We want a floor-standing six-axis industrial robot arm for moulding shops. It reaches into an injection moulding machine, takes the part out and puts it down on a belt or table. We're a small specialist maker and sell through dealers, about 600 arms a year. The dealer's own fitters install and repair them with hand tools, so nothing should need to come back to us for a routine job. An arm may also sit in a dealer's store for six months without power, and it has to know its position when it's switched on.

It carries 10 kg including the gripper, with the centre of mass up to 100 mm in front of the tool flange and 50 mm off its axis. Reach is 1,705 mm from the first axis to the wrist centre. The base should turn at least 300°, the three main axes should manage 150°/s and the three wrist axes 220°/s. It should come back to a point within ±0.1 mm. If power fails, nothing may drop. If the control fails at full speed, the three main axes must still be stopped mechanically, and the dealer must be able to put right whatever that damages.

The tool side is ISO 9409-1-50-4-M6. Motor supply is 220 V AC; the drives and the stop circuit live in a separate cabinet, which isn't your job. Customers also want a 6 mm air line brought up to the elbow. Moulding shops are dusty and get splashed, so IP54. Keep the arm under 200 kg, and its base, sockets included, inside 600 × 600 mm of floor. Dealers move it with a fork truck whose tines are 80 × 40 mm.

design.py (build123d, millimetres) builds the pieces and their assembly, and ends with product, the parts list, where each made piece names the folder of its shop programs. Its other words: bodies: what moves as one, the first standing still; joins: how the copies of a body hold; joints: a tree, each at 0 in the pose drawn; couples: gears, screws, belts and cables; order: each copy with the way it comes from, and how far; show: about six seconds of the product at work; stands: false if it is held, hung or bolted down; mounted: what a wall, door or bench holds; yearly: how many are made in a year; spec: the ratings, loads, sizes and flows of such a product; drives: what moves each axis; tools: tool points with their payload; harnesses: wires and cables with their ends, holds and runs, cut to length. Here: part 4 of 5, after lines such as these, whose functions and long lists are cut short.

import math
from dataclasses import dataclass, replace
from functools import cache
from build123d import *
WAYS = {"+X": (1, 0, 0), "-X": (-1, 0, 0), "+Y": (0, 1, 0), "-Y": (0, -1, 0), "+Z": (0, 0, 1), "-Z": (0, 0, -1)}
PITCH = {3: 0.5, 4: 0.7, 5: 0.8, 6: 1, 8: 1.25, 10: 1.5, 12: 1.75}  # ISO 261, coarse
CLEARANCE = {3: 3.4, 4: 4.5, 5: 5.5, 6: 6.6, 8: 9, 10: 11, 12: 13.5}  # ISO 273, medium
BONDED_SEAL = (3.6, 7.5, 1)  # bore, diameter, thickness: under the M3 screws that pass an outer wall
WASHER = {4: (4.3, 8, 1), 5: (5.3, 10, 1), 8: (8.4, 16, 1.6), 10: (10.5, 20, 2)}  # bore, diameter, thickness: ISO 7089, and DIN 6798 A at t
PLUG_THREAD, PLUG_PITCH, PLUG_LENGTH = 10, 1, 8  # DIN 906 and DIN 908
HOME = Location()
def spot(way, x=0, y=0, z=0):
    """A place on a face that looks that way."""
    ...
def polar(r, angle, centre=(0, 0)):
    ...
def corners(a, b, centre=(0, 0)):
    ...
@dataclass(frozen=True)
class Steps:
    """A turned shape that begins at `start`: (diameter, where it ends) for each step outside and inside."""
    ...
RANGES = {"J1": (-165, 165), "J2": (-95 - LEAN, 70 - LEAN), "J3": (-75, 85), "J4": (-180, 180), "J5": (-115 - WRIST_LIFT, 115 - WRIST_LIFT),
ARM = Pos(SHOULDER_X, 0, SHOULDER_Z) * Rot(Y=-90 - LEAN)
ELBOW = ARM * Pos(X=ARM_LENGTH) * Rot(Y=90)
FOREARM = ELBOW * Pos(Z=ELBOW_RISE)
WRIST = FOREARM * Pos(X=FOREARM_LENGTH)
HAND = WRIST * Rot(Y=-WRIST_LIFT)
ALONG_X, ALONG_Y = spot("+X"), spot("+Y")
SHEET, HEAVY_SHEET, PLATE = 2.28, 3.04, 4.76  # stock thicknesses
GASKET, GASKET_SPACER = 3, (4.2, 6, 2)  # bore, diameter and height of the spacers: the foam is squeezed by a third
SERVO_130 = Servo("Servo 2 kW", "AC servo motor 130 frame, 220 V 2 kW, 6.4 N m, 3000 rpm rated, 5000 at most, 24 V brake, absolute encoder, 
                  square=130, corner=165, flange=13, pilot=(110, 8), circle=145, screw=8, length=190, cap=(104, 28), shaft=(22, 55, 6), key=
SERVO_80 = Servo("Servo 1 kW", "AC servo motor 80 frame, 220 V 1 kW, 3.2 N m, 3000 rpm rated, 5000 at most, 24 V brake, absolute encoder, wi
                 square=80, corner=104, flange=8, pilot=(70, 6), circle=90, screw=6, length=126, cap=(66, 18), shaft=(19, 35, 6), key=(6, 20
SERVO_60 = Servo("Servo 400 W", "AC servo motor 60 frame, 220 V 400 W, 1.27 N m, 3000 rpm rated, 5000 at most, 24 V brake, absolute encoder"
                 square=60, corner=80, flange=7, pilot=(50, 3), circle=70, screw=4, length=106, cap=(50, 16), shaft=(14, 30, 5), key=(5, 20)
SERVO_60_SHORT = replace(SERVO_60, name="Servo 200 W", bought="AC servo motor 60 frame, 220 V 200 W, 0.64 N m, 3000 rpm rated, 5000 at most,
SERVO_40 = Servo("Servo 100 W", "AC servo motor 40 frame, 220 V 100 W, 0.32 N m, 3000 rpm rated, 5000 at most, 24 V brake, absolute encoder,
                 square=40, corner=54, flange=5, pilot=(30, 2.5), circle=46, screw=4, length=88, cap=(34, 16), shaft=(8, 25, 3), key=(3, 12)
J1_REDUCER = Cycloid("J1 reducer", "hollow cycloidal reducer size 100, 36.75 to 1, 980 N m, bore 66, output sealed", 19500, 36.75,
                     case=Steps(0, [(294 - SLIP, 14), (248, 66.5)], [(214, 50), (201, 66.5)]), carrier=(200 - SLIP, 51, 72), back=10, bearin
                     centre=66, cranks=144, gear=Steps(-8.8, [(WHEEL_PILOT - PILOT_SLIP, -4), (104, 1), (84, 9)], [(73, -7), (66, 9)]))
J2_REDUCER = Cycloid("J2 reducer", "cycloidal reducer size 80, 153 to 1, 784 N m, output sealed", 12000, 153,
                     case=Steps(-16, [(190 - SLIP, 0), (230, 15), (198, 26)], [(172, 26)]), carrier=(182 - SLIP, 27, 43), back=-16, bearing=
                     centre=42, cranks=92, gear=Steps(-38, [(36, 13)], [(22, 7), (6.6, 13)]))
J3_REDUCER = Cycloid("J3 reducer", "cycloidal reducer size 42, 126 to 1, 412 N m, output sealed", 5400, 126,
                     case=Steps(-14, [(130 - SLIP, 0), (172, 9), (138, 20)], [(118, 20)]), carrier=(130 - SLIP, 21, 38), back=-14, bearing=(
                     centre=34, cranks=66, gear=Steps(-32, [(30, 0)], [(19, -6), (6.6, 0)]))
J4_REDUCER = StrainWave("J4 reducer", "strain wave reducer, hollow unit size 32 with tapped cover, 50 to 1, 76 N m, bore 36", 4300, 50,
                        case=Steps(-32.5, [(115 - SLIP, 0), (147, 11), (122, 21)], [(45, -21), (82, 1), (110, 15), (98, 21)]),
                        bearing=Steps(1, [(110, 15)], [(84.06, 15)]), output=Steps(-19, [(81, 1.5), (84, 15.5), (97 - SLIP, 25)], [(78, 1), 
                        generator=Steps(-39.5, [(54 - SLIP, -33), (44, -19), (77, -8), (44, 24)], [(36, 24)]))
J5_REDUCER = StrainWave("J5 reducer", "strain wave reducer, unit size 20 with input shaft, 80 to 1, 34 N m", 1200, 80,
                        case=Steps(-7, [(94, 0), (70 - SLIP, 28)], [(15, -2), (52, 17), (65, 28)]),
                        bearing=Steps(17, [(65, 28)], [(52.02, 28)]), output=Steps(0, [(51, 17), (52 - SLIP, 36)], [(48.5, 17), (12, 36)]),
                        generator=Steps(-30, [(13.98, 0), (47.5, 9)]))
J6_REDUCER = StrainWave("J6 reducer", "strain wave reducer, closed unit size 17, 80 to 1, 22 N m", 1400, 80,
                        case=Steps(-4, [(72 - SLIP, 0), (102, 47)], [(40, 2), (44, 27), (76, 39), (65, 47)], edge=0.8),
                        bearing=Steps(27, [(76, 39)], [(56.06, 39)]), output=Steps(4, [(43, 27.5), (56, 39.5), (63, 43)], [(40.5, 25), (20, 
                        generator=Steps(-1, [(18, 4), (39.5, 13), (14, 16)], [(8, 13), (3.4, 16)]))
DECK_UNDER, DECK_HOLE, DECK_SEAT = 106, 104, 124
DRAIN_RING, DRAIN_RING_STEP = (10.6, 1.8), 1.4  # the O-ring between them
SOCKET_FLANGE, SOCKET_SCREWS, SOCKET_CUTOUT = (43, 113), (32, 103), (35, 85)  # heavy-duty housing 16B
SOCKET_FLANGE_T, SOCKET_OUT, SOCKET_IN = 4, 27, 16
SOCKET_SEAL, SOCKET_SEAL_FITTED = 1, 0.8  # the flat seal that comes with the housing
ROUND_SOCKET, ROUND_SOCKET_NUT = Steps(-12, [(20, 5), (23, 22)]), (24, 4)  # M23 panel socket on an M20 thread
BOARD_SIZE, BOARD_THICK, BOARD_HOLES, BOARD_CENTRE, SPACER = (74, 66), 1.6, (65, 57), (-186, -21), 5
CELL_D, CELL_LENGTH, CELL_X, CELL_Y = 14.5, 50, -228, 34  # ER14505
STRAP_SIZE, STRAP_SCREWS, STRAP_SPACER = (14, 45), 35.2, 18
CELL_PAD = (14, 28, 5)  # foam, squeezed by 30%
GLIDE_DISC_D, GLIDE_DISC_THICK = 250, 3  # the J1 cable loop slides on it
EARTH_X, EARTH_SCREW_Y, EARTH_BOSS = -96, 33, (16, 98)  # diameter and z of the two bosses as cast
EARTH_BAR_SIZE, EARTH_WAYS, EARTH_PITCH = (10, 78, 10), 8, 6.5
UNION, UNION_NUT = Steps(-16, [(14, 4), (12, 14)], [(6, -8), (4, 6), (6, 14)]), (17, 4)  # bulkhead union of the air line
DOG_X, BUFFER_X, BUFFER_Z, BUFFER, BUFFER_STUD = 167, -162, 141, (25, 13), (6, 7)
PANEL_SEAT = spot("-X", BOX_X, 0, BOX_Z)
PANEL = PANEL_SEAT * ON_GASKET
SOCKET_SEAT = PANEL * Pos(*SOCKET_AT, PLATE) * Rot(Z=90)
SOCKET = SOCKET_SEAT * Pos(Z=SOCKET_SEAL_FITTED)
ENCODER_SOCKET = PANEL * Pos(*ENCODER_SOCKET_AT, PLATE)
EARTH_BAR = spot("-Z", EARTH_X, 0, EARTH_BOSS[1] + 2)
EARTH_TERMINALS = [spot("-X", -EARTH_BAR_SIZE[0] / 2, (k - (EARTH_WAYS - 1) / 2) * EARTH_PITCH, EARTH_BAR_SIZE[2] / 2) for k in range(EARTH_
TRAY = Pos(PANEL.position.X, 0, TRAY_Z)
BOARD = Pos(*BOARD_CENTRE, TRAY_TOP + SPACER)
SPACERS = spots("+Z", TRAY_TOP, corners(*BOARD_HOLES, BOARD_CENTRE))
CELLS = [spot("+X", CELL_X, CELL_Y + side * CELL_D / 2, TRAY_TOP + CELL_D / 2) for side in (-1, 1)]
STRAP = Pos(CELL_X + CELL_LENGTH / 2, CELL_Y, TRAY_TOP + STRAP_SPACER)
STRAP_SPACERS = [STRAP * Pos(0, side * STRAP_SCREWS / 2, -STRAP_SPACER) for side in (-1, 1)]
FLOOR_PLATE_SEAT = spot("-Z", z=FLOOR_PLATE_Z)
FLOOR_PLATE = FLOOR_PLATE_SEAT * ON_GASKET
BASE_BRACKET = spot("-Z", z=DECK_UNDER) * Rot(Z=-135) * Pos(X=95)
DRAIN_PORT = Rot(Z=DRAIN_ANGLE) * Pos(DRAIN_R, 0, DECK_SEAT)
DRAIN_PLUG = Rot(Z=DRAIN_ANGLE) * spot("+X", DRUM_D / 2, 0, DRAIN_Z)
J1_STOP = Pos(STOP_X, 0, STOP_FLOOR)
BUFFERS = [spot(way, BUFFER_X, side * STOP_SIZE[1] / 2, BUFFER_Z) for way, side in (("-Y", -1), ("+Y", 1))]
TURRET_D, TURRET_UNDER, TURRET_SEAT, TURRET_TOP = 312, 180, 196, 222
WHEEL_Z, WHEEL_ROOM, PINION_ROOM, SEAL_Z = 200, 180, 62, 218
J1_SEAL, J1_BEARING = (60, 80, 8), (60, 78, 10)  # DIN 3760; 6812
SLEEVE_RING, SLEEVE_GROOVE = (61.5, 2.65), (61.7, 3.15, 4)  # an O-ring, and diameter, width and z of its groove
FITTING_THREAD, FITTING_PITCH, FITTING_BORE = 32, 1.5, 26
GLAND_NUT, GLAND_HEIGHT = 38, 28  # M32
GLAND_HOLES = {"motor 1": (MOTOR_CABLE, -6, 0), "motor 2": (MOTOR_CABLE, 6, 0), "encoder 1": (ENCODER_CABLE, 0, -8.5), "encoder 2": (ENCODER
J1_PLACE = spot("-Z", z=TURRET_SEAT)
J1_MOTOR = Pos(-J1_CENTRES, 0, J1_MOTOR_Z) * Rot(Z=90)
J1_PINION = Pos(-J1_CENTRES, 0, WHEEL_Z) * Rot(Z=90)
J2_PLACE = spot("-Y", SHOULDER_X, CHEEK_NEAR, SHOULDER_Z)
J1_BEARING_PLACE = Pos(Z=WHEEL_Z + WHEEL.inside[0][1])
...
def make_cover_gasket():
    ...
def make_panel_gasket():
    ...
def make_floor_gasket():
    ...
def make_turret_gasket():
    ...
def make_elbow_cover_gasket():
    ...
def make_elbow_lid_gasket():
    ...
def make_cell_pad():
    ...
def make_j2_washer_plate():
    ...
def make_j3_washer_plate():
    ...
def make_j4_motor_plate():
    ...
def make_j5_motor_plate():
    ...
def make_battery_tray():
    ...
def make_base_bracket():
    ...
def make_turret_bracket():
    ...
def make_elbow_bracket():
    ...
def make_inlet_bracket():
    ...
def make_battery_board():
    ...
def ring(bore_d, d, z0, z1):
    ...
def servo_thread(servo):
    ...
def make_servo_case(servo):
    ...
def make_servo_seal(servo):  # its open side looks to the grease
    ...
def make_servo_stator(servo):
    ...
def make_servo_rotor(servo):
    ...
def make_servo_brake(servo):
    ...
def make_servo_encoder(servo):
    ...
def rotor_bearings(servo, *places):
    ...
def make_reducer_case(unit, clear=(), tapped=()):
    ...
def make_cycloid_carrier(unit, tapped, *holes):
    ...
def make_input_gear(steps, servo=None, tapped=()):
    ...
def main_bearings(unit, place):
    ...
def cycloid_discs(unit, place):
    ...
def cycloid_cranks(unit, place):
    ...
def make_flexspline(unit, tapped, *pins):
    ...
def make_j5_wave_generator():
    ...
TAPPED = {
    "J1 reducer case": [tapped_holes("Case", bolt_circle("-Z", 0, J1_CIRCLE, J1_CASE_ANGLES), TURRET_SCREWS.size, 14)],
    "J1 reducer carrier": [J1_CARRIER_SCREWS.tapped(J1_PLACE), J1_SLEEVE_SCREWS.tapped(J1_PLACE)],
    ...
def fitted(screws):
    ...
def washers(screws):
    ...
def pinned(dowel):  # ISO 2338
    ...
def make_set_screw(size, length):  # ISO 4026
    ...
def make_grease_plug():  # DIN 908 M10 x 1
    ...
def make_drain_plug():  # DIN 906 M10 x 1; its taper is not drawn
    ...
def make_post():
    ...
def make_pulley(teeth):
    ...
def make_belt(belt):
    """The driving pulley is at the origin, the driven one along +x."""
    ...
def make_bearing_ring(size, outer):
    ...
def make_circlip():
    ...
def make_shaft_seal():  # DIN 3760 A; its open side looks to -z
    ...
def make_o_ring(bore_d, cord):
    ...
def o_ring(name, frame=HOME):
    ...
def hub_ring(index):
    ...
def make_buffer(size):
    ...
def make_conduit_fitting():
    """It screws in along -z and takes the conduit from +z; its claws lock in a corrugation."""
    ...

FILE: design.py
def make_gland():
    with BuildPart() as gland:
        dome = (GLAND_NUT - 2, GLAND_HEIGHT)
        turned([(0, -10), (FITTING_THREAD, -10), (FITTING_THREAD, 10), (dome[0], 10), dome, (0, GLAND_HEIGHT)], blends=[(dome, 6)])
        hexagon(GLAND_NUT, 0, 6)
        hexagon(GLAND_NUT, 10, 20)
        for d, *at in GLAND_HOLES.values():
            with Locations(tuple(at)):
                Hole(d / 2)
    return gland.part


def make_lock_nut(d, across, height):
    with BuildPart() as nut:
        hexagon(across, -height, 0)
        Hole(d / 2)
    return nut.part


def make_air_union():
    with BuildPart() as union:
        hexagon(UNION_NUT[0], 0, UNION_NUT[1])
        Hole(UNION.inside[0][0] / 2)
        turned(UNION.section())
    return union.part


def make_cable_clip():
    """A closed P-clip: the bundle runs along y, the screw stands at +x."""
    r = CLIP_BORE / 2 + CLIP_WALL
    with BuildPart() as clip:
        with BuildSketch(Plane.XZ):
            Rectangle(CLIP_REACH + 5, 2 * CLIP_WALL, align=Align.MIN)
            with Locations((0, r)):
                Circle(r)
                Circle(CLIP_BORE / 2, mode=CUT)
        extrude(amount=CLIP_WIDTH / 2, both=True)
        with Locations((CLIP_REACH, 0)):
            Hole(CLEARANCE[4] / 2)
    return clip.part


def make_socket():
    wide, high = SOCKET_FLANGE[0], SOCKET_SCREWS[1] - 11
    with BuildPart() as socket:
        slab(HOME, SOCKET_FLANGE, 0, SOCKET_FLANGE_T, 4)
        slab(HOME, (wide - 2, high), SOCKET_FLANGE_T, SOCKET_OUT, 4)
        slab(HOME, (wide - 7, high - 5), SOCKET_OUT - 12, SOCKET_OUT, 2, CUT)
        slab(HOME, (SOCKET_CUTOUT[0] - 1, SOCKET_CUTOUT[1] - 1), -SOCKET_IN, 0, 2)
        for side in (-1, 1):  # pegs for the hood's levers
            barrel(6, -wide / 2 - 4, wide / 2 + 4, spot("+X", 0, side * high / 4, 11))
        with Locations(*corners(*SOCKET_SCREWS)):
            Hole(CLEARANCE[4] / 2)
    return socket.part


def make_encoder_socket():
    d, end = ROUND_SOCKET.outside[-1]
    with BuildPart() as socket:
        turned(ROUND_SOCKET.section())
        hexagon(ROUND_SOCKET_NUT[0], 0, ROUND_SOCKET.outside[0][1] + 1)
        barrel(d - 3, end - 12, end, mode=CUT)
    return socket.part


def make_earth_bar():
    width, length, height = EARTH_BAR_SIZE
    with BuildPart() as bar:
        Box(width, length, height, align=STANDING)
        with GridLocations(0, 2 * EARTH_SCREW_Y, 1, 2):
            Hole(CLEARANCE[EARTH_SCREWS.size] / 2)
        for terminal in EARTH_TERMINALS:  # a hole for the wire, and the head of its screw
            barrel(4, 2 - width, 0, terminal, CUT)
            barrel(5.5, height, height + 3, Pos(Y=terminal.position.Y))
    return bar.part


def make_socket_seal():
    with BuildPart() as seal:
        slab(HOME, SOCKET_FLANGE, 0, SOCKET_SEAL, 4)
        slab(HOME, SOCKET_CUTOUT, 0, SOCKET_SEAL, 2, CUT)
        with Locations(*corners(*SOCKET_SCREWS)):
            Hole(CLEARANCE[4] / 2)
    return seal.part


def placed(piece, places, frame=HOME):
    return [frame * at * piece for at in places]


if __name__ == "__main__":
    big_motors, plug = [J1_MOTOR, J2_MOTOR], make_grease_plug()
    assembly = Compound(children=[
        HOME * make_base(),  # Base-1
        HOME * make_turret(),  # Turret-1
        ARM * make_lower_arm(),  # Lower arm-1
        ELBOW * make_elbow_housing(),  # Elbow housing-1
        FOREARM * make_forearm(),  # Forearm-1
        WRIST * make_fork(),  # Fork-1
        HAND * make_hand(),  # Hand-1
        *placed(make_wrist_cover(), COVERS, WRIST),  # Wrist cover
        *placed(make_cover_gasket(), GASKETS, WRIST),  # Cover gasket
        ELBOW * ELBOW_COVER * make_elbow_cover(),  # Elbow cover-1
        ELBOW * ELBOW_LID * make_elbow_lid(),  # Elbow lid-1
        ELBOW * BELT_LID * make_belt_lid(),  # Belt lid-1
        ELBOW * BELT_LID_SEAT * make_belt_lid_gasket(),  # Belt lid gasket-1
        PANEL_SEAT * make_panel_gasket(),  # Panel gasket-1
        FLOOR_PLATE_SEAT * make_floor_gasket(),  # Floor gasket-1
        TURRET_LID_SEAT * make_turret_gasket(),  # Turret gasket-1
        ELBOW * ELBOW_COVER_SEAT * make_elbow_cover_gasket(),  # Elbow cover gasket-1
        ELBOW * ELBOW_LID_SEAT * make_elbow_lid_gasket(),  # Elbow lid gasket-1
        *placed(ring(*GASKET_SPACER[:2], 0, GASKET_SPACER[2]), [at for *_, at in GASKET_SPACERS]),  # Gasket spacer

        PANEL * make_connector_plate(),  # Connector plate-1
        SOCKET_SEAT * make_socket_seal(),  # Socket seal-1
        SOCKET * make_socket(),  # Heavy-duty socket-1
        ENCODER_SOCKET * make_encoder_socket(),  # Encoder socket-1
        ENCODER_SOCKET * Pos(Z=-PLATE) * make_lock_nut(ROUND_SOCKET.outside[0][0], *ROUND_SOCKET_NUT),  # Socket nut-1
        EARTH_BAR * make_earth_bar(),  # Earth bar-1

        *placed(make_air_union(), UNIONS),  # Air union
        *placed(make_lock_nut(UNION.outside[0][0], *UNION_NUT), [at * Pos(Z=-thick) for at, thick in zip(UNIONS, (PLATE, SHEET))]),  # Union nut
        TRAY * make_battery_tray(),  # Battery tray-1
        *placed(ring(3.2, 6, 0, SPACER), SPACERS),  # Board spacer
        BOARD * make_battery_board(),  # Battery board-1
        *placed(turned_piece(Steps(0, [(CELL_D, CELL_LENGTH)])), CELLS),  # Lithium cell
        *placed(ring(3.2, 6, 0, STRAP_SPACER), STRAP_SPACERS),  # Strap spacer
        STRAP * Pos(Z=-CELL_PAD[2]) * make_cell_pad(),  # Cell pad-1
        STRAP * make_cell_strap(),  # Cell strap-1
        FLOOR_PLATE * make_floor_plate(),  # Floor plate-1
        FLOOR_PLATE * Pos(Z=-GLIDE_DISC_THICK) * make_glide_disc(),  # Glide disc-1
        BASE_BRACKET * make_base_bracket(),  # Base bracket-1
        J1_STOP * make_j1_stop(),  # J1 stop-1
        *placed(make_buffer(BUFFER), BUFFERS),  # Buffer

        J1_PLACE * make_reducer_case(J1_REDUCER, [J1_DOWEL.hole(J1_PLACE)], TAPPED["J1 reducer case"]),  # J1 reducer case-1
        J1_PLACE * make_cycloid_carrier(J1_REDUCER, TAPPED["J1 reducer carrier"], *J1_PORTS),  # J1 reducer carrier-1
        DRAIN_PORT * Pos(Z=-DRAIN_RING_STEP / 2) * make_o_ring(*DRAIN_RING),  # O-ring 10.6-1
        DRAIN_PLUG * make_drain_plug(),  # Drain plug-1
        *main_bearings(J1_REDUCER, J1_PLACE),  # J1 reducer bearing
        *cycloid_discs(J1_REDUCER, J1_PLACE),  # J1 reducer disc
        *cycloid_cranks(J1_REDUCER, J1_PLACE),  # J1 reducer crank
        J1_PLACE * make_input_gear(J1_REDUCER.gear, tapped=TAPPED["J1 reducer input gear"]),  # J1 reducer input gear-1
        Pos(Z=DECK_SEAT) * make_j1_sleeve(),  # J1 sleeve-1
        Pos(Z=DECK_SEAT + SLEEVE_GROOVE[2] + SLEEVE_GROOVE[1] / 2) * make_o_ring(*SLEEVE_RING),  # O-ring 61.5-1
        Pos(Z=WHEEL_Z) * make_j1_wheel(),  # J1 wheel-1
        J1_BEARING_PLACE * make_bearing_ring(J1_BEARING, outer=True),  # Wheel bearing outer ring-1
        J1_BEARING_PLACE * make_bearing_ring(J1_BEARING, outer=False),  # Wheel bearing inner ring-1
        Pos(Z=DECK_SEAT + CIRCLIP_Z) * make_circlip(),  # Circlip-1
        Pos(Z=SEAL_Z) * make_shaft_seal(),  # Sleeve seal-1
        J1_PINION * make_j1_pinion(),  # J1 pinion-1
        J1_PINION * make_pinion_cap(),  # Pinion cap-1
        DOG_PLACE * make_stop_dog(),  # Stop dog-1
        DOG_SCREW * make_set_screw(*DOG_SCREW_SIZE),  # Dog screw-1
        *placed(make_servo_case(SERVO_130), big_motors),  # Servo 2 kW case
        *placed(make_servo_stator(SERVO_130), big_motors),  # Servo 2 kW stator
        *placed(make_servo_rotor(SERVO_130), big_motors),  # Servo 2 kW rotor
        *rotor_bearings(SERVO_130, *big_motors),  # Servo 2 kW bearing
        *placed(make_servo_brake(SERVO_130), big_motors),  # Servo 2 kW brake
        *placed(make_servo_encoder(SERVO_130), big_motors),  # Servo 2 kW encoder
        *placed(make_servo_seal(SERVO_130), big_motors),  # Servo 2 kW seal
        *[o_ring(name) for name in ("J1 motor", "J2 motor")],  # O-ring 110
        TURRET_BRACKET * make_turret_bracket(),  # Turret bracket-1
        TURRET_LID * make_turret_lid(),  # Turret lid-1
        GLAND * make_gland(),  # Cable gland-1
        TURRET_LID * make_lock_nut(FITTING_THREAD, 36, 4),  # Gland nut-1
        RATING_PLATE * make_rating_plate(),  # Rating plate-1
        *placed(make_conduit_fitting(), [TURRET_FITTING, ELBOW * ELBOW_FITTING]),  # Conduit fitting
        *[FRAMES[body] * at * plug for body, places, _ in GREASE_PLUGS.values() for at in places],  # Grease plug

        J2_PLACE * make_reducer_case(J2_REDUCER, [J2_CASE_SCREWS.clear(J2_PLACE)]),  # J2 reducer case-1
        ARM * J2_CARRIER * make_cycloid_carrier(J2_REDUCER, TAPPED["J2 reducer carrier"], J2_DOWEL.hole(J2_CARRIER)),  # J2 reducer carrier-1
        *main_bearings(J2_REDUCER, ARM * J2_CARRIER),  # J2 reducer bearing
        *cycloid_discs(J2_REDUCER, ARM * J2_CARRIER),  # J2 reducer disc
        *cycloid_cranks(J2_REDUCER, ARM * J2_CARRIER),  # J2 reducer crank
        J2_INPUT * make_input_gear(J2_REDUCER.gear, SERVO_130),  # J2 reducer input gear-1
        o_ring("J2 case"),  # O-ring 190-1
        hub_ring(0),  # O-ring 95-1
        *placed(make_j2_stop(), STOP_BLOCKS),  # J2 stop
        *placed(make_j2_stop_pad(), STOP_PADS),  # J2 stop pad
        *placed(make_j2_washer_plate(), SHOULDER_HUB.plates(), ARM),  # J2 washer plate
        *placed(make_j3_washer_plate(), ELBOW_HUB.plates(), ARM),  # J3 washer plate
        *placed(make_conduit_saddle(), SADDLES, ARM),  # Conduit saddle
        *placed(make_saddle_cap(), SADDLE_CAPS, ARM),  # Saddle cap
        *placed(make_j3_stop(), J3_STOPS, ARM),  # J3 stop
        *placed(make_buffer(J3_BUFFER), J3_BUFFERS, ARM),  # J3 buffer

        ELBOW * J3_PLACE * make_reducer_case(J3_REDUCER, [J3_CASE_SCREWS.clear(J3_PLACE)]),  # J3 reducer case-1
        ARM * J3_CARRIER * make_cycloid_carrier(J3_REDUCER, TAPPED["J3 reducer carrier"], J3_DOWEL.hole(J3_CARRIER)),  # J3 reducer carrier-1
        *main_bearings(J3_REDUCER, ARM * J3_CARRIER),  # J3 reducer bearing
        *cycloid_discs(J3_REDUCER, ARM * J3_CARRIER),  # J3 reducer disc
        *cycloid_cranks(J3_REDUCER, ARM * J3_CARRIER),  # J3 reducer crank
        ELBOW * J3_INPUT * make_input_gear(J3_REDUCER.gear, SERVO_80),  # J3 reducer input gear-1
        o_ring("J3 case", ELBOW),  # O-ring 130-1
        *[o_ring("J3 motor", ELBOW), hub_ring(1)],  # O-ring 70
        ELBOW * J3_MOTOR * make_servo_case(SERVO_80),  # Servo 1 kW case-1
        ELBOW * J3_MOTOR * make_servo_stator(SERVO_80),  # Servo 1 kW stator-1
        ELBOW * J3_MOTOR * make_servo_rotor(SERVO_80),  # Servo 1 kW rotor-1
        *rotor_bearings(SERVO_80, ELBOW * J3_MOTOR),  # Servo 1 kW bearing
        ELBOW * J3_MOTOR * make_servo_brake(SERVO_80),  # Servo 1 kW brake-1
        ELBOW * J3_MOTOR * make_servo_encoder(SERVO_80),  # Servo 1 kW encoder-1
        ELBOW * J3_MOTOR * make_servo_seal(SERVO_80),  # Servo 1 kW seal-1

        ELBOW * J4_PLACE * make_reducer_case(J4_REDUCER, [J4_CASE_SCREWS.clear(J4_PLACE)], TAPPED["J4 reducer case"]),  # J4 reducer case-1
        ELBOW * J4_PLACE * turned_piece(J4_REDUCER.bearing),  # J4 reducer bearing-1
        FOREARM * J4_OUTPUT * make_flexspline(J4_REDUCER, TAPPED["J4 reducer flexspline"]),  # J4 reducer flexspline-1
        ELBOW * J4_INPUT * make_input_gear(J4_REDUCER.generator, tapped=TAPPED["J4 reducer wave generator"]),  # J4 reducer wave generator-1
        ELBOW * ELBOW_BRACKET * make_elbow_bracket(),  # Elbow bracket-1
        ELBOW * INLET_BRACKET * make_inlet_bracket(),  # Inlet bracket-1
        ELBOW * J4_PULLEY_PLACE * make_j4_pulley(),  # J4 pulley-1
        ELBOW * J4_BELT_PLACE * make_belt(J4_BELT),  # J4 belt-1
        ELBOW * J4_MOTOR_PULLEY * make_pulley(J4_TEETH[0]),  # J4 motor pulley-1
        *placed(make_post(), POSTS, ELBOW),  # Motor post
        ELBOW * J4_PLATE * make_j4_motor_plate(),  # J4 motor plate-1
        ELBOW * J4_MOTOR * make_servo_case(SERVO_60),  # Servo 400 W case-1
        ELBOW * J4_MOTOR * make_servo_stator(SERVO_60),  # Servo 400 W stator-1
        ELBOW * J4_MOTOR * make_servo_rotor(SERVO_60),  # Servo 400 W rotor-1
        *rotor_bearings(SERVO_60, ELBOW * J4_MOTOR),  # Servo 400 W bearing
        ELBOW * J4_MOTOR * make_servo_brake(SERVO_60),  # Servo 400 W brake-1
        ELBOW * J4_MOTOR * make_servo_encoder(SERVO_60),  # Servo 400 W encoder-1
        FOREARM * ALONG_X * make_j4_ring(),  # J4 ring-1
        FOREARM * ALONG_X * make_j4_sleeve(),  # J4 sleeve-1

        WRIST * J5_PLACE * make_reducer_case(J5_REDUCER, [J5_CASE_SCREWS.clear(J5_PLACE)]),  # J5 reducer case-1
        WRIST * J5_PLACE * turned_piece(J5_REDUCER.bearing),  # J5 reducer bearing-1
        HAND * J5_PLACE * make_flexspline(J5_REDUCER, TAPPED["J5 reducer flexspline"], J5_DOWEL.mate(J5_PLACE)),  # J5 reducer flexspline-1
        WRIST * J5_INPUT * make_j5_wave_generator(),  # J5 reducer wave generator-1
        *placed(make_pulley(J5_TEETH), J5_PULLEYS, WRIST),  # J5 pulley
        *placed(make_set_screw(4, 4), SET_SCREWS),  # Set screw
        WRIST * J5_BELT_PLACE * make_belt(J5_BELT),  # J5 belt-1
        WRIST * J5_PLATE * make_j5_motor_plate(),  # J5 motor plate-1
        WRIST * J5_MOTOR * make_servo_case(SERVO_60_SHORT),  # Servo 200 W case-1
        WRIST * J5_MOTOR * make_servo_stator(SERVO_60_SHORT),  # Servo 200 W stator-1
        WRIST * J5_MOTOR * make_servo_rotor(SERVO_60_SHORT),  # Servo 200 W rotor-1
        *rotor_bearings(SERVO_60_SHORT, WRIST * J5_MOTOR),  # Servo 200 W bearing
        WRIST * J5_MOTOR * make_servo_brake(SERVO_60_SHORT),  # Servo 200 W brake-1
        WRIST * J5_MOTOR * make_servo_encoder(SERVO_60_SHORT),  # Servo 200 W encoder-1
        WRIST * TRUNNION_PLACE * make_trunnion(),  # Trunnion-1
        HAND * HAND_BEARING_BORE.at * make_bearing_ring(J5_BEARING, outer=True),  # Hand bearing outer ring-1
        WRIST * HAND_BEARING_BORE.at * make_bearing_ring(J5_BEARING, outer=False),  # Hand bearing inner ring-1
        WRIST * CLIP * make_cable_clip(),  # Cable clip-1
        HAND * TAIL_PLACE * make_tail_cap(),  # Tail cap-1
        HAND * make_hand_bracket(),  # Hand bracket-1

        HAND * J6_PLACE * make_reducer_case(J6_REDUCER, [J6_CASE_SCREWS.clear(J6_PLACE, sink=6, sink_d=8)], TAPPED["J6 reducer case"]),  # J6 reducer case-1
        HAND * J6_PLACE * turned_piece(J6_REDUCER.bearing),  # J6 reducer bearing-1
        HAND * J6_PLACE * make_flexspline(J6_REDUCER, TAPPED["J6 reducer flexspline"], J6_DOWEL.hole(J6_PLACE)),  # J6 reducer flexspline-1
        HAND * J6_INPUT * make_input_gear(J6_REDUCER.generator, SERVO_40),  # J6 reducer wave generator-1
        HAND * J6_PLATE_PLACE * make_j6_motor_plate(),  # J6 motor plate-1
        HAND * J6_MOTOR * make_servo_case(SERVO_40),  # Servo 100 W case-1
        HAND * J6_MOTOR * make_servo_stator(SERVO_40),  # Servo 100 W stator-1
        HAND * J6_MOTOR * make_servo_rotor(SERVO_40),  # Servo 100 W rotor-1
        *rotor_bearings(SERVO_40, HAND * J6_MOTOR),  # Servo 100 W bearing
        HAND * J6_MOTOR * make_servo_brake(SERVO_40),  # Servo 100 W brake-1
        HAND * J6_MOTOR * make_servo_encoder(SERVO_40),  # Servo 100 W encoder-1
        HAND * J6_MOTOR * make_servo_seal(SERVO_40),  # Servo 100 W seal-1
        HAND * TOOL_PLACE * make_tool_flange(),  # Tool flange-1

        *placed(ring(*BONDED_SEAL[:2], 0, BONDED_SEAL[2]), [FRAMES[s.body] * at for s in SEALED_SCREWS for at in s.under_seals().at]),  # Bonded seal
        *fitted(J1_CARRIER_SCREWS),  # J1 carrier screw
        *fitted(J1_SLEEVE_SCREWS),  # J1 sleeve screw
        *fitted(J1_STOP_SCREWS),  # J1 stop screw
        *fitted(PANEL_SCREWS),  # Panel screw
        *fitted(SOCKET_FIXING),  # Socket screw
        *fitted(TRAY_SCREWS),  # Tray screw
        *fitted(BOARD_SCREWS),  # Board screw
        *fitted(STRAP_FIXING),  # Strap screw
        *fitted(FLOOR_PLATE_SCREWS),  # Floor plate screw
        *fitted(BASE_BRACKET_SCREWS),  # Base bracket screw
        *fitted(EARTH_SCREWS),  # Earth screw
        *washers(EARTH_SCREWS),  # Earth washer
        *fitted(BOND_SCREW),  # Bonding screw
        BOND_SEAT * ring(*WASHER[BOND_SCREW.size][:2], 0, WASHER[BOND_SCREW.size][2]),  # Bonding washer-1
        *fitted(J1_WHEEL_SCREWS),  # J1 wheel screw
        *fitted(TURRET_SCREWS),  # Turret screw
        *washers(TURRET_SCREWS),  # Turret washer
        *fitted(J1_MOTOR_SCREWS),  # J1 motor screw
        *fitted(PINION_SCREW),  # J1 pinion screw
        *fitted(J2_CASE_SCREWS),  # J2 case screw
        *fitted(J2_MOTOR_SCREWS),  # J2 motor screw
        *fitted(J2_GEAR_SCREW),  # J2 gear screw
        *fitted(STOP_BLOCK_SCREWS),  # J2 stop screw
        *washers(STOP_BLOCK_SCREWS),  # J2 stop washer
        *fitted(TURRET_LID_SCREWS),  # Turret lid screw
        *fitted(TURRET_BRACKET_SCREWS),  # Turret bracket screw
        *fitted(RATING_SCREWS),  # Rating plate screw
        *fitted(J2_OUTER_SCREWS),  # J2 outer carrier screw
        *fitted(J2_INNER_SCREWS),  # J2 inner carrier screw
        *fitted(J3_CARRIER_SCREWS),  # J3 carrier screw
        *fitted(SADDLE_FIXING),  # Saddle screw
        *fitted(J3_STOP_SCREWS),  # J3 stop screw
        *fitted(J3_CASE_SCREWS),  # J3 case screw
        *fitted(J3_MOTOR_SCREWS),  # J3 motor screw
        *fitted(J3_GEAR_SCREW),  # J3 gear screw
        *fitted(J4_CASE_SCREWS),  # J4 case screw
        *fitted(J4_PULLEY_SCREWS),  # J4 pulley screw
        *fitted(J4_MOTOR_SCREWS),  # J4 motor screw
        *fitted(J4_PLATE_SCREWS),  # J4 plate screw
        *fitted(ELBOW_BRACKET_SCREWS),  # Elbow bracket screw
        *fitted(INLET_BRACKET_SCREWS),  # Inlet bracket screw
        *fitted(ELBOW_COVER_SCREWS),  # Elbow cover screw
        *fitted(ELBOW_LID_SCREWS),  # Elbow lid screw
        *fitted(BELT_LID_SCREWS),  # Belt lid screw

        *fitted(ELBOW_BLANKS),  # Elbow blanking screw
        *fitted(J4_RING_SCREWS),  # J4 ring screw
        *fitted(J4_SLEEVE_SCREWS),  # J4 sleeve screw
        *washers(ROOT_SCREWS),  # Forearm washer
        *fitted(ROOT_SCREWS),  # Forearm screw
        *fitted(TIP_SCREWS),  # Fork screw
        *fitted(J5_CASE_SCREWS),  # J5 case screw
        *fitted(J5_MOTOR_SCREWS),  # J5 motor screw
        *fitted(J5_PLATE_SCREWS),  # J5 plate screw
        *fitted(TRUNNION_SCREWS),  # Trunnion screw
        *fitted(CLIP_SCREW),  # Clip screw
        *fitted(J5_OUTPUT_SCREWS),  # J5 output screw
        *washers(J5_OUTPUT_SCREWS),  # J5 output washer
        *fitted(HAND_BRACKET_SCREWS),  # Hand bracket screw
        *fitted(HAND_BLANK),  # Hand blanking screw
        *fitted(TAIL_SCREWS),  # Tail cap screw
        *fitted(J6_MOTOR_SCREWS),  # J6 motor screw
        *fitted(J6_PLATE_SCREWS),  # J6 plate screw
        *fitted(J6_GENERATOR_SCREW),  # J6 generator screw
        *fitted(J6_CASE_SCREWS),  # J6 case screw
        *fitted(TOOL_SCREWS),  # Tool flange screw
        *fitted(COVER_SCREWS[0]),  # Near cover screw
        *fitted(COVER_SCREWS[1]),  # Far cover screw
        pinned(J1_DOWEL),  # J1 dowel-1
        pinned(J2_DOWEL),  # J2 dowel-1
        pinned(J3_DOWEL),  # J3 dowel-1
        pinned(ROOT_DOWEL),  # Forearm dowel-1
        pinned(TIP_DOWEL),  # Fork dowel-1
        pinned(J5_DOWEL),  # J5 dowel-1
        pinned(J6_DOWEL),  # J6 dowel-1
    ])

# ---------------------------------------------------------------- pieces, and the bodies that carry their copies

TURQUOISE, BLACK_PAINT, GREY_PAINT = "#35bfc0 paint", "#1e1c1c paint", "#8f9091 paint"
CAST_ALLOY, BAR_ALLOY, SHEET_STEEL, GEAR_STEEL = "aluminium A356", "aluminium 6061-T6", "mild steel S235", "alloy steel 42CrMo4"
SCREWS = [J1_CARRIER_SCREWS, J1_SLEEVE_SCREWS, J1_STOP_SCREWS, PANEL_SCREWS, SOCKET_FIXING, TRAY_SCREWS, BOARD_SCREWS, STRAP_FIXING, FLOOR_PLATE_SCREWS, BASE_BRACKET_SCREWS,
          EARTH_SCREWS, BOND_SCREW, J1_WHEEL_SCREWS, TURRET_SCREWS, J1_MOTOR_SCREWS, PINION_SCREW, J2_CASE_SCREWS, J2_MOTOR_SCREWS, J2_GEAR_SCREW, STOP_BLOCK_SCREWS,
          TURRET_LID_SCREWS, TURRET_BRACKET_SCREWS, RATING_SCREWS, J2_OUTER_SCREWS, J2_INNER_SCREWS, J3_CARRIER_SCREWS, SADDLE_FIXING, J3_CASE_SCREWS, J3_MOTOR_SCREWS, J3_GEAR_SCREW, J4_CASE_SCREWS,
          J4_PULLEY_SCREWS, J4_MOTOR_SCREWS, J4_PLATE_SCREWS, ELBOW_BRACKET_SCREWS, ELBOW_COVER_SCREWS, ELBOW_LID_SCREWS, J4_RING_SCREWS, J4_SLEEVE_SCREWS, ROOT_SCREWS,
          TIP_SCREWS, J5_CASE_SCREWS, J5_MOTOR_SCREWS, J5_PLATE_SCREWS, TRUNNION_SCREWS, CLIP_SCREW, J5_OUTPUT_SCREWS, TAIL_SCREWS, J6_MOTOR_SCREWS, J6_PLATE_SCREWS,
          J6_GENERATOR_SCREW, J6_CASE_SCREWS, TOOL_SCREWS, *COVER_SCREWS, BELT_LID_SCREWS, ELBOW_BLANKS, HAND_BRACKET_SCREWS, HAND_BLANK, J3_STOP_SCREWS, INLET_BRACKET_SCREWS]
pieces, carried = {}, {}


def enter(name, bodies, entry):
    pieces[name] = entry
    carried[name] = [bodies] if isinstance(bodies, str) else bodies


def made(name, bodies, material, finish):
    enter(name, bodies, {"folder": name.lower().replace(" ", "_"), "material": material, "finish": finish})


def bought(name, bodies, what, material, finish, grams, threads=(), **more):
    threads = [*threads, *[t for holes in TAPPED.get(name, ()) for t in holes.threads()]]
    enter(name, bodies, {"bought": what, "material": material, "finish": finish, "grams": round(grams, 1), **({"threads": threads} if threads else {}), **more})


def thread(d, pitch, z0, z1, male=True):
    return {"male": male, "d": d, "pitch": pitch, "from": [0, 0, z0], "to": [0, 0, z1]}


def bought_servo(servo, bodies, rotors):
    for part, on, material, finish, share in (("case", bodies, "aluminium", BLACK_PAINT, 0.28), ("stator", bodies, "electrical steel and copper", "copper", 0.28),
                                              ("rotor", rotors, "steel", "bright steel", 0.22), ("bearing", 2 * bodies, "bearing steel", "bright steel", 0.01),
                                              ("brake", bodies, "steel", "grey steel", 0.18), ("encoder", bodies, "PBT-GF30", "green plastic", 0.02)):
        bought(f"{servo.name} {part}", on, servo.bought, material, finish, share * servo.grams, servo_thread(servo).threads() if part == "rotor" else ())
    if servo.seal:
        bought(f"{servo.name} seal", bodies, servo.bought, "rubber FKM", "black rubber", 0.001 * servo.grams)


def bought_cycloid(unit, case, carrier, gear, finish):
    for part, on, share in (("case", [case], 0.27), ("carrier", [carrier], 0.43), ("bearing", 2 * [carrier], 0.03), ("disc", 2 * [carrier], 0.09), ("crank", 3 * [carrier], 0.015), ("input gear", [gear], 0.015)):
        bought(f"{unit.name} {part}", on, unit.bought, "hardened alloy steel", finish if part == "case" else "bright steel", share * unit.grams)


def bought_strain_wave(unit, case, output, generator):
    for part, on, share in (("case", case, 0.6), ("bearing", case, 0.09), ("flexspline", output, 0.23), ("wave generator", generator, 0.08)):
        bought(f"{unit.name} {part}", on, unit.bought, "hardened alloy steel", BLACK if part == "case" else "bright steel", share * unit.grams)


made("Base", "base", "cast iron", BLACK_PAINT)
made("Turret", "turret", CAST_ALLOY, TURQUOISE)
made("Lower arm", "arm", CAST_ALLOY, TURQUOISE)
made("Elbow housing", "elbow", CAST_ALLOY, TURQUOISE)
made("Forearm", "forearm", CAST_ALLOY, TURQUOISE)
made("Fork", "forearm", CAST_ALLOY, TURQUOISE)
made("Hand", "hand", CAST_ALLOY, TURQUOISE)
made("Wrist cover", 2 * ["forearm"], CAST_ALLOY, GREY_PAINT)
made("Cover gasket", 2 * ["forearm"], "foam", "black rubber")
made("Elbow cover", "elbow", CAST_ALLOY, BLACK_PAINT)
made("Elbow lid", "elbow", SHEET_STEEL, TURQUOISE)
made("Belt lid", "elbow", "aluminium 5052-H32", TURQUOISE)
made("Connector plate", "base", SHEET_STEEL, BLACK_PAINT)
made("Battery tray", "base", SHEET_STEEL, "zinc steel")
made("Battery board", "base", "FR4", "green plastic")
made("Cell strap", "base", SHEET_STEEL, "zinc steel")
made("Floor plate", "base", "aluminium 5052-H32", "aluminium")
made("Glide disc", "base", "acetal (POM)", "white plastic")
made("Base bracket", "base", SHEET_STEEL, "zinc steel")
made("J1 stop", "base", "steel C45", BLACK)
made("J1 sleeve", "base", "steel C45", "bright steel")
made("J1 wheel", "J1 wheel", GEAR_STEEL, "grey steel")
made("J1 pinion", "J1 rotor", GEAR_STEEL, "grey steel")
made("Pinion cap", "J1 rotor", "steel C45", BLACK)
made("Stop dog", "turret", "structural steel S355", BLACK)
made("Turret lid", "turret", SHEET_STEEL, TURQUOISE)
made("Turret bracket", "turret", SHEET_STEEL, "zinc steel")
made("Rating plate", "turret", "stainless steel 304", "stainless steel")
made("J2 stop", 2 * ["turret"], "structural steel S355", BLACK)
made("J2 stop pad", 2 * ["turret"], "TPU", "black rubber")  # 95 Shore A
made("J2 washer plate", 3 * ["arm"], "structural steel S355", BLACK)
made("J3 washer plate", 3 * ["arm"], "structural steel S355", BLACK)
made("J3 stop", 2 * ["arm"], "structural steel S355", BLACK)
made("Conduit saddle", 2 * ["arm"], "acetal (POM)", "black plastic")
made("Saddle cap", 2 * ["arm"], BAR_ALLOY, "aluminium")
made("Inlet bracket", "elbow", SHEET_STEEL, "zinc steel")
made("Elbow bracket", "elbow", SHEET_STEEL, "zinc steel")
made("J4 pulley", "J4 input", BAR_ALLOY, "aluminium")
made("J4 motor plate", "elbow", SHEET_STEEL, "zinc steel")
made("J4 ring", "forearm", BAR_ALLOY, BLACK_PAINT)
made("J4 sleeve", "forearm", "acetal (POM)", "white plastic")
made("J5 motor plate", "forearm", SHEET_STEEL, "zinc steel")
made("Trunnion", "forearm", "steel C45", BLACK)
made("Tail cap", "hand", BAR_ALLOY, BLACK_PAINT)
made("Hand bracket", "hand", BAR_ALLOY, "aluminium")
made("J6 motor plate", "hand", BAR_ALLOY, "aluminium")
made("Tool flange", "flange", "stainless steel 303", "stainless steel")
for name, body in (("Panel gasket", "base"), ("Floor gasket", "base"), ("Turret gasket", "turret"), ("Elbow cover gasket", "elbow"), ("Elbow lid gasket", "elbow"), ("Belt lid gasket", "elbow"), ("Cell pad", "base")):
    made(name, body, "foam", "black rubber")  # closed-cell neoprene

bought_servo(SERVO_130, 2 * ["turret"], ["J1 rotor", "J2 rotor"])
bought_servo(SERVO_80, ["elbow"], ["J3 rotor"])
bought_servo(SERVO_60, ["elbow"], ["J4 rotor"])
bought_servo(SERVO_60_SHORT, ["forearm"], ["J5 rotor"])
bought_servo(SERVO_40, ["hand"], ["J6 rotor"])
bought_cycloid(J1_REDUCER, "turret", "base", "J1 wheel", "bright steel")
bought_cycloid(J2_REDUCER, "turret", "arm", "J2 rotor", BLACK)
bought_cycloid(J3_REDUCER, "elbow", "arm", "J3 rotor", BLACK)
bought_strain_wave(J4_REDUCER, "elbow", "forearm", "J4 input")
bought_strain_wave(J5_REDUCER, "forearm", "hand", "J5 input")
bought_strain_wave(J6_REDUCER, "hand", "flange", "J6 rotor")
for name, size, outer, inner, grams in (("Wheel", J1_BEARING, "J1 wheel", "base", 50), ("Hand", J5_BEARING, "hand", "forearm", 25)):
    for side, body in (("outer", outer), ("inner", inner)):
        bought(f"{name} bearing {side} ring", body, "sealed thin section ball bearing {} x {} x {}, clearance C3".format(*size), "bearing steel", "bright steel", grams)
bought("Circlip", "base", "retaining clip for a 60 mm shaft, 2 thick, groove 57", "spring steel", BLACK, 13, flexible=True)
bought("Sleeve seal", "turret", "rotary shaft seal 60 x 80 x 8, type A, nbr", "rubber NBR", "black rubber", 39)
bought("J4 motor pulley", "J4 rotor", "timing pulley HTD 5M, 20 teeth, 9 mm belt, bore 14, keyway", "aluminium 6061", "aluminium", 30, SET_SCREW_HOLE.threads())
bought("J5 pulley", ["J5 rotor", "J5 input"], "timing pulley HTD 5M, 24 teeth, 9 mm belt, bore 14, keyway", "aluminium 6061", "aluminium", 42, SET_SCREW_HOLE.threads())
bought("J4 belt", "elbow", "timing belt round-tooth 5 mm, 9 wide, endless, 275 long, 55 teeth", "rubber", "black rubber", 9)
bought("J5 belt", "forearm", "timing belt round-tooth 5 mm, 9 wide, endless, 505 long, 101 teeth", "rubber", "black rubber", 16)
bought("Motor post", 2 * ["elbow"], "male-female hexagon standoff M6 x 30 + 8, 10 across flats, steel", "steel", "zinc steel", 20,
       [thread(6, 1, 0, -8), thread(6, 1, POST_LENGTH, POST_LENGTH - 10, male=False)])
for name, body, size, grams in (("Buffer", "base", BUFFER, 16), ("J3 buffer", "arm", J3_BUFFER, 11)):
    bought(name, 2 * [body], "polyurethane stop buffer {} x {}, 95 Shore A, M6 stud".format(*size), "TPU", "black rubber", grams, [thread(BUFFER_STUD[0], PITCH[BUFFER_STUD[0]], 0, -BUFFER_STUD[1])])
bought("Grease plug", [body for body, places, _ in GREASE_PLUGS.values() for _ in places], "screw plug DIN908 M10x1, steel, hexagon socket 5, with a captive seal", "steel", "zinc steel", 7,
       [thread(PLUG_THREAD, PLUG_PITCH, 0, -PLUG_LENGTH)])
bought("Drain plug", "base", "taper screw plug DIN906 M10x1, steel, hexagon socket 5, with sealant on its thread", "steel", "zinc steel", 4, [thread(PLUG_THREAD, PLUG_PITCH, 0, -PLUG_LENGTH)])
bought("Conduit fitting", ["turret", "elbow"], "conduit fitting, straight, on a swivel, M32 x 1.5, for corrugated conduit 28.5", "PA6", "black plastic", 50, [thread(FITTING_THREAD, FITTING_PITCH, 0, -10)])
bought("Cable gland", "turret", "cable gland M32 x 1.5, nylon, IP68, with a multi-hole sealing insert 2 x 10 and 2 x 4", "PA6", "black plastic", 30, [thread(FITTING_THREAD, FITTING_PITCH, 0, -10)])
bought("Gland nut", "turret", "gland lock nut M32 x 1.5, nickel-plated brass", "brass", "nickel", 10, [thread(FITTING_THREAD, FITTING_PITCH, 0, -4, male=False)])
bought("Air union", ["base", "elbow"], "push-in bulkhead union for 6 mm hose, M14 x 1", "brass", "nickel", 24, [thread(14, 1, 0, UNION.start)])
bought("Union nut", ["base", "elbow"], "bulkhead nut M14 x 1, nickel-plated brass", "brass", "nickel", 3, [thread(14, 1, 0, -UNION_NUT[1], male=False)])
bought("Heavy-duty socket", "base", "heavy-duty bulkhead connector, size 16B, modular frame with two leading earth contacts, three modules of 3 x 40 A and 4 x 10 A, one of 12 x 10 A, crimp pins, 250 V",
       "aluminium", BLACK_PAINT, 260)
bought("Encoder socket", "base", "circular signal connector M23, 19 crimp pins, keyed, panel housing M20 x 1.5 with its O-ring", "brass", "nickel", 45, [thread(20, 1.5, 0, ROUND_SOCKET.start)])
bought("Socket nut", "base", "gland lock nut M20 x 1.5, nickel-plated brass, with cutting teeth", "brass", "nickel", 6, [thread(20, 1.5, 0, -ROUND_SOCKET_NUT[1], male=False)])
bought("Earth bar", "base", "earth terminal bar, brass, 8 screw terminals to 6 mm2", "brass", "brass", 58)
for name, screws in (("Earth washer", EARTH_SCREWS), ("Bonding washer", BOND_SCREW)):
    bought(name, len(screws.at) * ["base"], f"serrated lock washer DIN 6798 A {WASHER[screws.size][0]}", "spring steel", "zinc steel", 0.3)
for name, screws in (("Turret washer", TURRET_SCREWS), ("J2 stop washer", STOP_BLOCK_SCREWS), ("Forearm washer", ROOT_SCREWS), ("J5 output washer", J5_OUTPUT_SCREWS)):
    enter(name, len(screws.at) * [screws.body], {"bought": f"ISO7089 M{screws.size}"})  # hardened, 300 HV
for dowel in DOWELS:
    enter(dowel.name, dowel.body, {"bought": f"ISO2338 {dowel.d}x{dowel.length}"})
enter("Dog screw", "turret", {"bought": "ISO4026 M{}x{}".format(*DOG_SCREW_SIZE)})
bought("Socket seal", "base", "flange gasket for a heavy-duty housing of size 16B, nbr, 1 thick", "rubber NBR", "black rubber", 2)
bought("Bonded seal", [s.body for s in SEALED_SCREWS for _ in s.at], "bonded seal 3.6 x 7.5 x 1, nbr lip in a steel ring", "rubber NBR", "zinc steel", 0.1)
bought("Lithium cell", 2 * ["base"], "primary lithium thionyl chloride cell ER14505, 3.6 V 2.4 Ah, sleeved, with leads", "steel", "purple plastic", 19)
bought("Board spacer", 4 * ["base"], "spacer sleeve 3.2 x 6 x 5, nylon", "PA6", "white plastic", 0.1)
bought("Strap spacer", 2 * ["base"], "spacer sleeve 3.2 x 6 x 18, nylon", "PA6", "white plastic", 0.4)
bought("Gasket spacer", [body for _, body, _ in GASKET_SPACERS], "spacer sleeve 4.2 x 6 x 2, zinc-plated steel", "steel", "zinc steel", 0.2)
bought("Cable clip", "forearm", "P-clip 6.5 mm, nylon, M4", "PA6", "black plastic", 1)
enter("Set screw", ["J4 rotor", "J5 rotor", "J5 input"], {"bought": "ISO4026 M4x4"})
for bore_d, cord, bodies in ((110, 3.55, 2 * ["turret"]), (190, 3.55, "turret"), (130, 2.65, "elbow"), (70, 2.65, ["elbow", "arm"]), (*HUB_RINGS[0], "arm"), (*SLEEVE_RING, "base"), (*DRAIN_RING, "base")):
    enter(f"O-ring {bore_d}", bodies, {"bought": f"ORING {bore_d}x{cord}", "material": "rubber NBR"})
for screws in SCREWS:
    enter(screws.name, len(screws.at) * [screws.body.replace("fork", "forearm")], {"bought": f"ISO4762 M{screws.size}x{screws.length}", "finish": screws.finish})

bodies = {"base": []}
for name, on in carried.items():
    for k, body in enumerate(on, 1):
        bodies.setdefault(body, []).append(f"{name}-{k}")

# ---------------------------------------------------------------- joints


def point(frame, x=0, y=0, z=0):
    return tuple((frame * Pos(x, y, z)).position)


def way(frame, x=0, y=0, z=1):
    return tuple((frame * Pos(x, y, z)).position - frame.position)


def hinge(name, on, moves, at):
    return {"name": name, "type": "hinge", "on": on, "moves": moves, "at": point(at), "axis": way(at), **({"range": RANGES[name]} if name in RANGES else {})}


def reduced(follows, axis, unit, fast, slow, sense):
    return {"follows": follows, "drive": axis, "ratio": sense * unit.ratio, "between": [f"{unit.name} {fast}-1", f"{unit.name} {slow}-1"], "unit": True}


def drive(axis, servo, rated, peak, speed, copy=1):
    return {"joint": axis, "by": [f"{servo.name} stator-{copy}", f"{servo.name} rotor-{copy}"], "rated": rated, "peak": peak, "speed": speed, "brake": True}


joints = [
    hinge("J1", "base", "turret", Pos(Z=TURRET_UNDER)),
    hinge("J2", "turret", "arm", J2_PLACE),
    hinge("J3", "arm", "elbow", ELBOW * J3_PLACE),
    hinge("J4", "elbow", "forearm", ELBOW * J4_PLACE),
    hinge("J5", "forearm", "hand", WRIST * spot("-Y")),
    hinge("J6", "hand", "flange", HAND * TOOL_PLACE),
    hinge("J1 wheel", "turret", "J1 wheel", Pos(Z=WHEEL_Z)),
    hinge("J1 rotor", "turret", "J1 rotor", J1_PINION),
    hinge("J2 rotor", "turret", "J2 rotor", J2_PLACE),
    hinge("J3 rotor", "elbow", "J3 rotor", ELBOW * J3_PLACE),
    hinge("J4 input", "elbow", "J4 input", ELBOW * J4_PLACE),
    hinge("J4 rotor", "elbow", "J4 rotor", ELBOW * J4_MOTOR_PULLEY),
    hinge("J5 input", "forearm", "J5 input", WRIST * J5_PLACE),
    hinge("J5 rotor", "forearm", "J5 rotor", WRIST * J5_MOTOR),
    hinge("J6 rotor", "hand", "J6 rotor", HAND * J6_PLACE),
]

# ---------------------------------------------------------------- order of assembly


def copies(*names):
    """The copies of pieces or bought units, by the start of their names; a copy's or a group's own name stands for itself."""
    found = []
    for name in names:
        kinds = [name] if name in carried else [kind for kind in carried if kind.startswith(name + " ")]
        found += [f"{kind}-{k + 1}" for kind in kinds for k in range(len(carried[kind]))] or [name]
    return found


def put(name, at=None, travel=60):
    """The piece comes down the z of `at`, or up it if travel is negative."""
    return {"put": copies(name), **({"from": way(at, z=math.copysign(1, travel)), "travel": abs(travel)} if at is not None else {})}


def led(name, frame, *moves):
    return {"put": copies(name), "path": [way(frame, *move) for move in moves]}


def screw(screws):
    return put(screws.name, FRAMES[screws.body] * screws.at[0], screws.length + 5)


def pin(dowel):
    return put(dowel.name, FRAMES[dowel.body] * dowel.at, dowel.length)


def seal_and_screw(screws):
    owners = [s for s in SEALED_SCREWS for _ in s.at]
    return {**screw(screws), "put": [f"Bonded seal-{k}" for k, s in enumerate(owners, 1) if s is screws]}, screw(screws)


def lay(gasket, at):
    """A gasket, then the spacers that stick in its holes."""
    spacers = [f"Gasket spacer-{k}" for k, (copy, *_) in enumerate(GASKET_SPACERS, 1) if copy == gasket]
    return put(gasket, at, 8), {"put": spacers, "from": way(at), "travel": 8}


def group(name, *steps):
    return {"group": name, "steps": list(steps)}


def dowelled(axis, dowel):
    """Under the press a reducer stands on the member that takes the dowel, to spare its bearings."""
    members = sorted(copies(f"{axis} reducer"), key=lambda name: not name.startswith(dowel.piece))
    return group(f"{axis} gearing", {"put": members}, pin(dowel))


NEAR, ONWARD = spot("-Y"), ELBOW * ALONG_X
order = [
    group("sleeve", put("J1 sleeve"), {"put": ["O-ring 61.5-1"], "in_place": "opened"}),  # the ring is stretched into its groove
    *[dowelled(axis, dowel) for axis, dowel in (("J1", J1_DOWEL), ("J2", J2_DOWEL), ("J3", J3_DOWEL), ("J6", J6_DOWEL))],
    group("base", put("Base"), put("J1 stop", HOME), screw(J1_STOP_SCREWS), put("Buffer-1", BUFFERS[0], 20), put("Buffer-2", BUFFERS[1], 20),
          put("Drain plug", DRAIN_PLUG, 20), put("O-ring 10.6", HOME, 20), put("@J1 gearing", HOME), screw(J1_CARRIER_SCREWS), put("@sleeve", HOME, -240), screw(J1_SLEEVE_SCREWS),
          put("Base bracket", HOME, -120), screw(BASE_BRACKET_SCREWS), put("Earth bar", HOME, -120), put("Earth washer", HOME, -120), screw(EARTH_SCREWS)),
    group("wheel", put("J1 wheel"), put("Wheel bearing", HOME, -60)),
    put("@base"), put("@wheel", HOME), screw(J1_WHEEL_SCREWS), put("Circlip", HOME, 20),
    group("turret", put("Turret"), put("Sleeve seal", HOME, -60), put("Stop dog", HOME, -60), put("Dog screw", DOG_SCREW, 20),
          put("Grease plug-1", NEAR, 20), put("Grease plug-2", NEAR, -20), put("Grease plug-5", NEAR, -50),
          led("Turret bracket", HOME, (0, -13, 0), (0, 0, 100)), *seal_and_screw(TURRET_BRACKET_SCREWS)),
    put("@turret", HOME, 100), put("Turret washer", HOME, 20), screw(TURRET_SCREWS), put("Rating plate", NEAR, 20), screw(RATING_SCREWS),
    group("J1 motor", {"put": [f"{SERVO_130.name} {part}" for part in ("case-1", "stator-1", "rotor-1", "bearing-1", "bearing-2", "brake-1", "encoder-1", "seal-1")]},
          put("J1 pinion", HOME, -60), put("Pinion cap", HOME, -20), screw(PINION_SCREW)),
    put("O-ring 110-1", HOME, 20), put("@J1 motor", HOME, 120), screw(J1_MOTOR_SCREWS),
    put("O-ring 190", NEAR, 20), put("@J2 gearing", NEAR), screw(J2_CASE_SCREWS), put("O-ring 110-2", NEAR, -60),

    {"put": [f"{SERVO_130.name} {part}" for part in ("case-2", "stator-2", "rotor-2", "bearing-3", "bearing-4", "brake-2", "encoder-2", "seal-2")], "from": WAYS["+Y"], "travel": 120},
    screw(J2_MOTOR_SCREWS), screw(J2_GEAR_SCREW), put("Conduit fitting-1", NEAR, 30),
    *[group(f"stop {k}", put(f"J2 stop-{k}"), put(f"J2 stop pad-{k}", at * ALONG_Y, 30)) for k, at in enumerate(STOP_BLOCKS, 1)],
    *[put(f"@stop {k}", NEAR, 90) for k in (1, 2)], put("J2 stop washer", NEAR, -30), screw(STOP_BLOCK_SCREWS),
    group("arm", put("Lower arm"), put("O-ring 95", NEAR, -50), put("O-ring 70-2", NEAR, -50),
          *[step for k, at in enumerate(J3_STOPS, 1) for step in (
              put(f"J3 stop-{k}", NEAR, -40), {"put": [f"J3 stop screw-{k}"], "path": [way(ARM * at, z=J3_STOP_SCREWS.length + 1), way(NEAR, z=-40)]}, put(f"J3 buffer-{k}", ARM * at, 20))]),
    put("@arm", NEAR), put("J2 washer plate", NEAR, 90), screw(J2_INNER_SCREWS), screw(J2_OUTER_SCREWS),
    group("J4 gearing", put("J4 reducer"), put("J4 pulley", ONWARD, -20), screw(J4_PULLEY_SCREWS), put("Motor post", ONWARD, -20)),
    group("J4 motor", put(SERVO_60.name), put("J4 motor plate", ONWARD, 40), screw(J4_MOTOR_SCREWS), put("J4 motor pulley", ONWARD, 30), put("Set screw-1", SET_SCREWS[0], 10)),
    group("elbow", put("Elbow housing"), put("O-ring 130", NEAR, 20), put("@J3 gearing", NEAR), screw(J3_CASE_SCREWS),
          put("O-ring 70-1", NEAR, -150), put(SERVO_80.name, NEAR, -180), screw(J3_MOTOR_SCREWS), screw(J3_GEAR_SCREW),
          led("Elbow bracket", ELBOW, (0, 20, 0), (0, 0, 30), (-160, 0, 0)), *seal_and_screw(ELBOW_BRACKET_SCREWS),
          led("Inlet bracket", ELBOW, (0, 20, 0), (-100, 0, 0)), *seal_and_screw(INLET_BRACKET_SCREWS), put("@J4 gearing", ONWARD, 80), screw(J4_CASE_SCREWS),
          led("@J4 motor", ELBOW, (0, -6, 0), (-200, 0, 0)), {"put": ["J4 belt-1"], "in_place": "wound"}, screw(J4_PLATE_SCREWS), put("Grease plug-6", ONWARD, -20), put("Conduit fitting-2", NEAR, 30),
          screw(ELBOW_BLANKS)),
    led("@elbow", ELBOW, (0, 60, 0)), put("J3 washer plate", NEAR, 70), screw(J3_CARRIER_SCREWS), put("Grease plug-3", NEAR, 20), put("Grease plug-4", NEAR, 20),
    put("J4 ring", ONWARD), screw(J4_RING_SCREWS), put("J4 sleeve", ONWARD, 130), screw(J4_SLEEVE_SCREWS),
    pin(ROOT_DOWEL), put("Forearm", ONWARD), put("Forearm washer", ONWARD), screw(ROOT_SCREWS),
    group("J6 drive", put(SERVO_40.name), put("J6 motor plate", HAND * ALONG_X, 40), screw(J6_MOTOR_SCREWS), put("@J6 gearing", HAND * ALONG_X, 40), screw(J6_PLATE_SCREWS),
          screw(J6_GENERATOR_SCREW)),
    group("J5 gearing", put("J5 reducer"), put("J5 pulley-2", NEAR, -30), put("Set screw-3", SET_SCREWS[2], 10)),
    group("J5 motor", put(SERVO_60_SHORT.name), put("J5 motor plate", NEAR, -40), screw(J5_MOTOR_SCREWS), put("J5 pulley-1", NEAR, -30), put("Set screw-2", SET_SCREWS[1], 10)),
    group("hand", put("Hand"), put("Hand bearing", NEAR, 20), put("Tail cap", HAND * TAIL_PLACE, 20), screw(TAIL_SCREWS), screw(HAND_BLANK), pin(J5_DOWEL)),
    group("wrist", put("Fork"), pin(TIP_DOWEL), put("@hand", ONWARD, 180), put("@J5 gearing", NEAR, -80), screw(J5_CASE_SCREWS), put("J5 output washer", NEAR, 150), screw(J5_OUTPUT_SCREWS),
          put("@J5 motor", NEAR, -150), {"put": ["J5 belt-1"], "in_place": "wound"}, screw(J5_PLATE_SCREWS),
          put("@J6 drive", HAND * ALONG_X, 130), screw(J6_CASE_SCREWS), put("Tool flange", HAND * ALONG_X, 20), screw(TOOL_SCREWS),
          led("Hand bracket", HAND, (0, 0, -8), (0, -80, 0)), *seal_and_screw(HAND_BRACKET_SCREWS), put("Trunnion", NEAR), screw(TRUNNION_SCREWS), put("Cable clip", NEAR, 30), screw(CLIP_SCREW)),
    put("@wrist", ONWARD, 30), *[led(f"Fork screw-{k}", FOREARM, (-TIP_SCREWS.length - 2, 0, 0), (0, *polar(30, a))) for k, a in enumerate(FLANGE_ANGLES, 1)],
    *[led(f"{half}-{k}", ARM, (x, 0, 0), (0, -60, 0)) for k, x in ((1, -70), (2, 31)) for half in ("Saddle cap", "Conduit saddle")], screw(SADDLE_FIXING),
    group("turret lid", put("Turret lid"), put("Cable gland", HOME, 20), put("Gland nut", HOME, -20)),
    *lay("Turret gasket-1", HOME), put("@turret lid", HOME, 20), screw(TURRET_LID_SCREWS),
    group("panel", put("Battery tray"), put("Board spacer", HOME, 20), put("Battery board", HOME, 20), screw(BOARD_SCREWS),
          put("Lithium cell-1", HOME, 20), put("Lithium cell-2", HOME, 20), put("Strap spacer", HOME, 20), put("Cell pad", HOME, 20), put("Cell strap", HOME, 20), screw(STRAP_FIXING),
          put("Connector plate", PANEL, 20), *seal_and_screw(TRAY_SCREWS), put("Air union-1", PANEL, 30), put("Union nut-1", PANEL, -30),
          put("Socket seal", PANEL, 10), put("Heavy-duty socket", PANEL, 30), put("Encoder socket", PANEL, 30), put("Socket nut", PANEL, -12),
          put("Bonding washer", PANEL, -10), screw(BOND_SCREW), screw(SOCKET_FIXING)),
    group("elbow lid", put("Elbow lid"), put("Air union-2", ONWARD, -30), put("Union nut-2", ONWARD, 30)),
    *lay("Panel gasket-1", PANEL), put("@panel", PANEL, 120), screw(PANEL_SCREWS),
    group("floor plate", put("Floor plate"), put("Glide disc", HOME, 10)),
    *lay("Floor gasket-1", FLOOR_PLATE), put("@floor plate", FLOOR_PLATE, 8), screw(FLOOR_PLATE_SCREWS),  # the base stands on an open trestle
    *lay("Cover gasket-1", NEAR), *lay("Cover gasket-2", ALONG_Y),
    put("Wrist cover-1", NEAR, 20), screw(COVER_SCREWS[0]), put("Wrist cover-2", NEAR, -20), screw(COVER_SCREWS[1]),
    *lay("Elbow cover gasket-1", ALONG_Y), put("Elbow cover", NEAR, -30), screw(ELBOW_COVER_SCREWS),
    *lay("Elbow lid gasket-1", ELBOW * ELBOW_LID), put("@elbow lid", ONWARD, -30), screw(ELBOW_LID_SCREWS),
    *lay("Belt lid gasket-1", ELBOW), put("Belt lid", ELBOW, 20), screw(BELT_LID_SCREWS),
]

# ---------------------------------------------------------------- wiring

# The servo drives, the 24 V supply, their fuses and the stop circuit stand in the controller's own cabinet.
# Rail      Source                              Through                        Feeds
# 220 V 3~  drives 1 to 3, 10 A, 26 A at most   heavy-duty socket, 40 A pins   U, V, W of motors 1 to 3
# 220 V 3~  drives 4 to 6, 2.8 A, 7 A at most   heavy-duty socket, 10 A pins   U, V, W of motors 4 to 6
# 24 V      brake outputs 1 to 6, 2.9 A in all  heavy-duty socket, 10 A pins   each motor's brake; the stop button cuts drives and brakes
# Earth     the cabinet's earth bar             that socket's leading contact  the earth bar on the base, and from it each motor and the connector plate
# 5 V       encoder supply, 0.45 A              encoder socket, battery board  each encoder, by a screened cable with its data pair
# 3.6 V     two lithium cells, 0.4 mA           battery board                  the encoders' turn counters, by the same cables
MOTORS = {1: (SERVO_130, 1, J1_MOTOR, (14, 10), (22, 0.8)), 2: (SERVO_130, 2, J2_MOTOR, (14, 10), (22, 0.8)),  # servo, copy, place, AWG and amps of motor and of brake
          3: (SERVO_80, 1, ELBOW * J3_MOTOR, (16, 5), (16, 0.4)), 4: (SERVO_60, 1, ELBOW * J4_MOTOR, (20, 2.8), (22, 0.3)),
          5: (SERVO_60_SHORT, 1, WRIST * J5_MOTOR, (22, 1.6), (22, 0.3)), 6: (SERVO_40, 1, HAND * J6_MOTOR, (22, 1.1), (22, 0.3))}
TURRET_AXES = (1, 2)  # their wires go on outside as jacketed cables
ENCODER_HEADERS = {"J2": (1, 2), "J3": (3, 4, 5, 6)}  # on the battery board, with their axes
SIGNAL_NETS = ["+5V", "GND", "+5V", "GND", *[f"SD{axis}{pole}" for axis in MOTORS for pole in "PN"], "SCREEN", "SCREEN"]
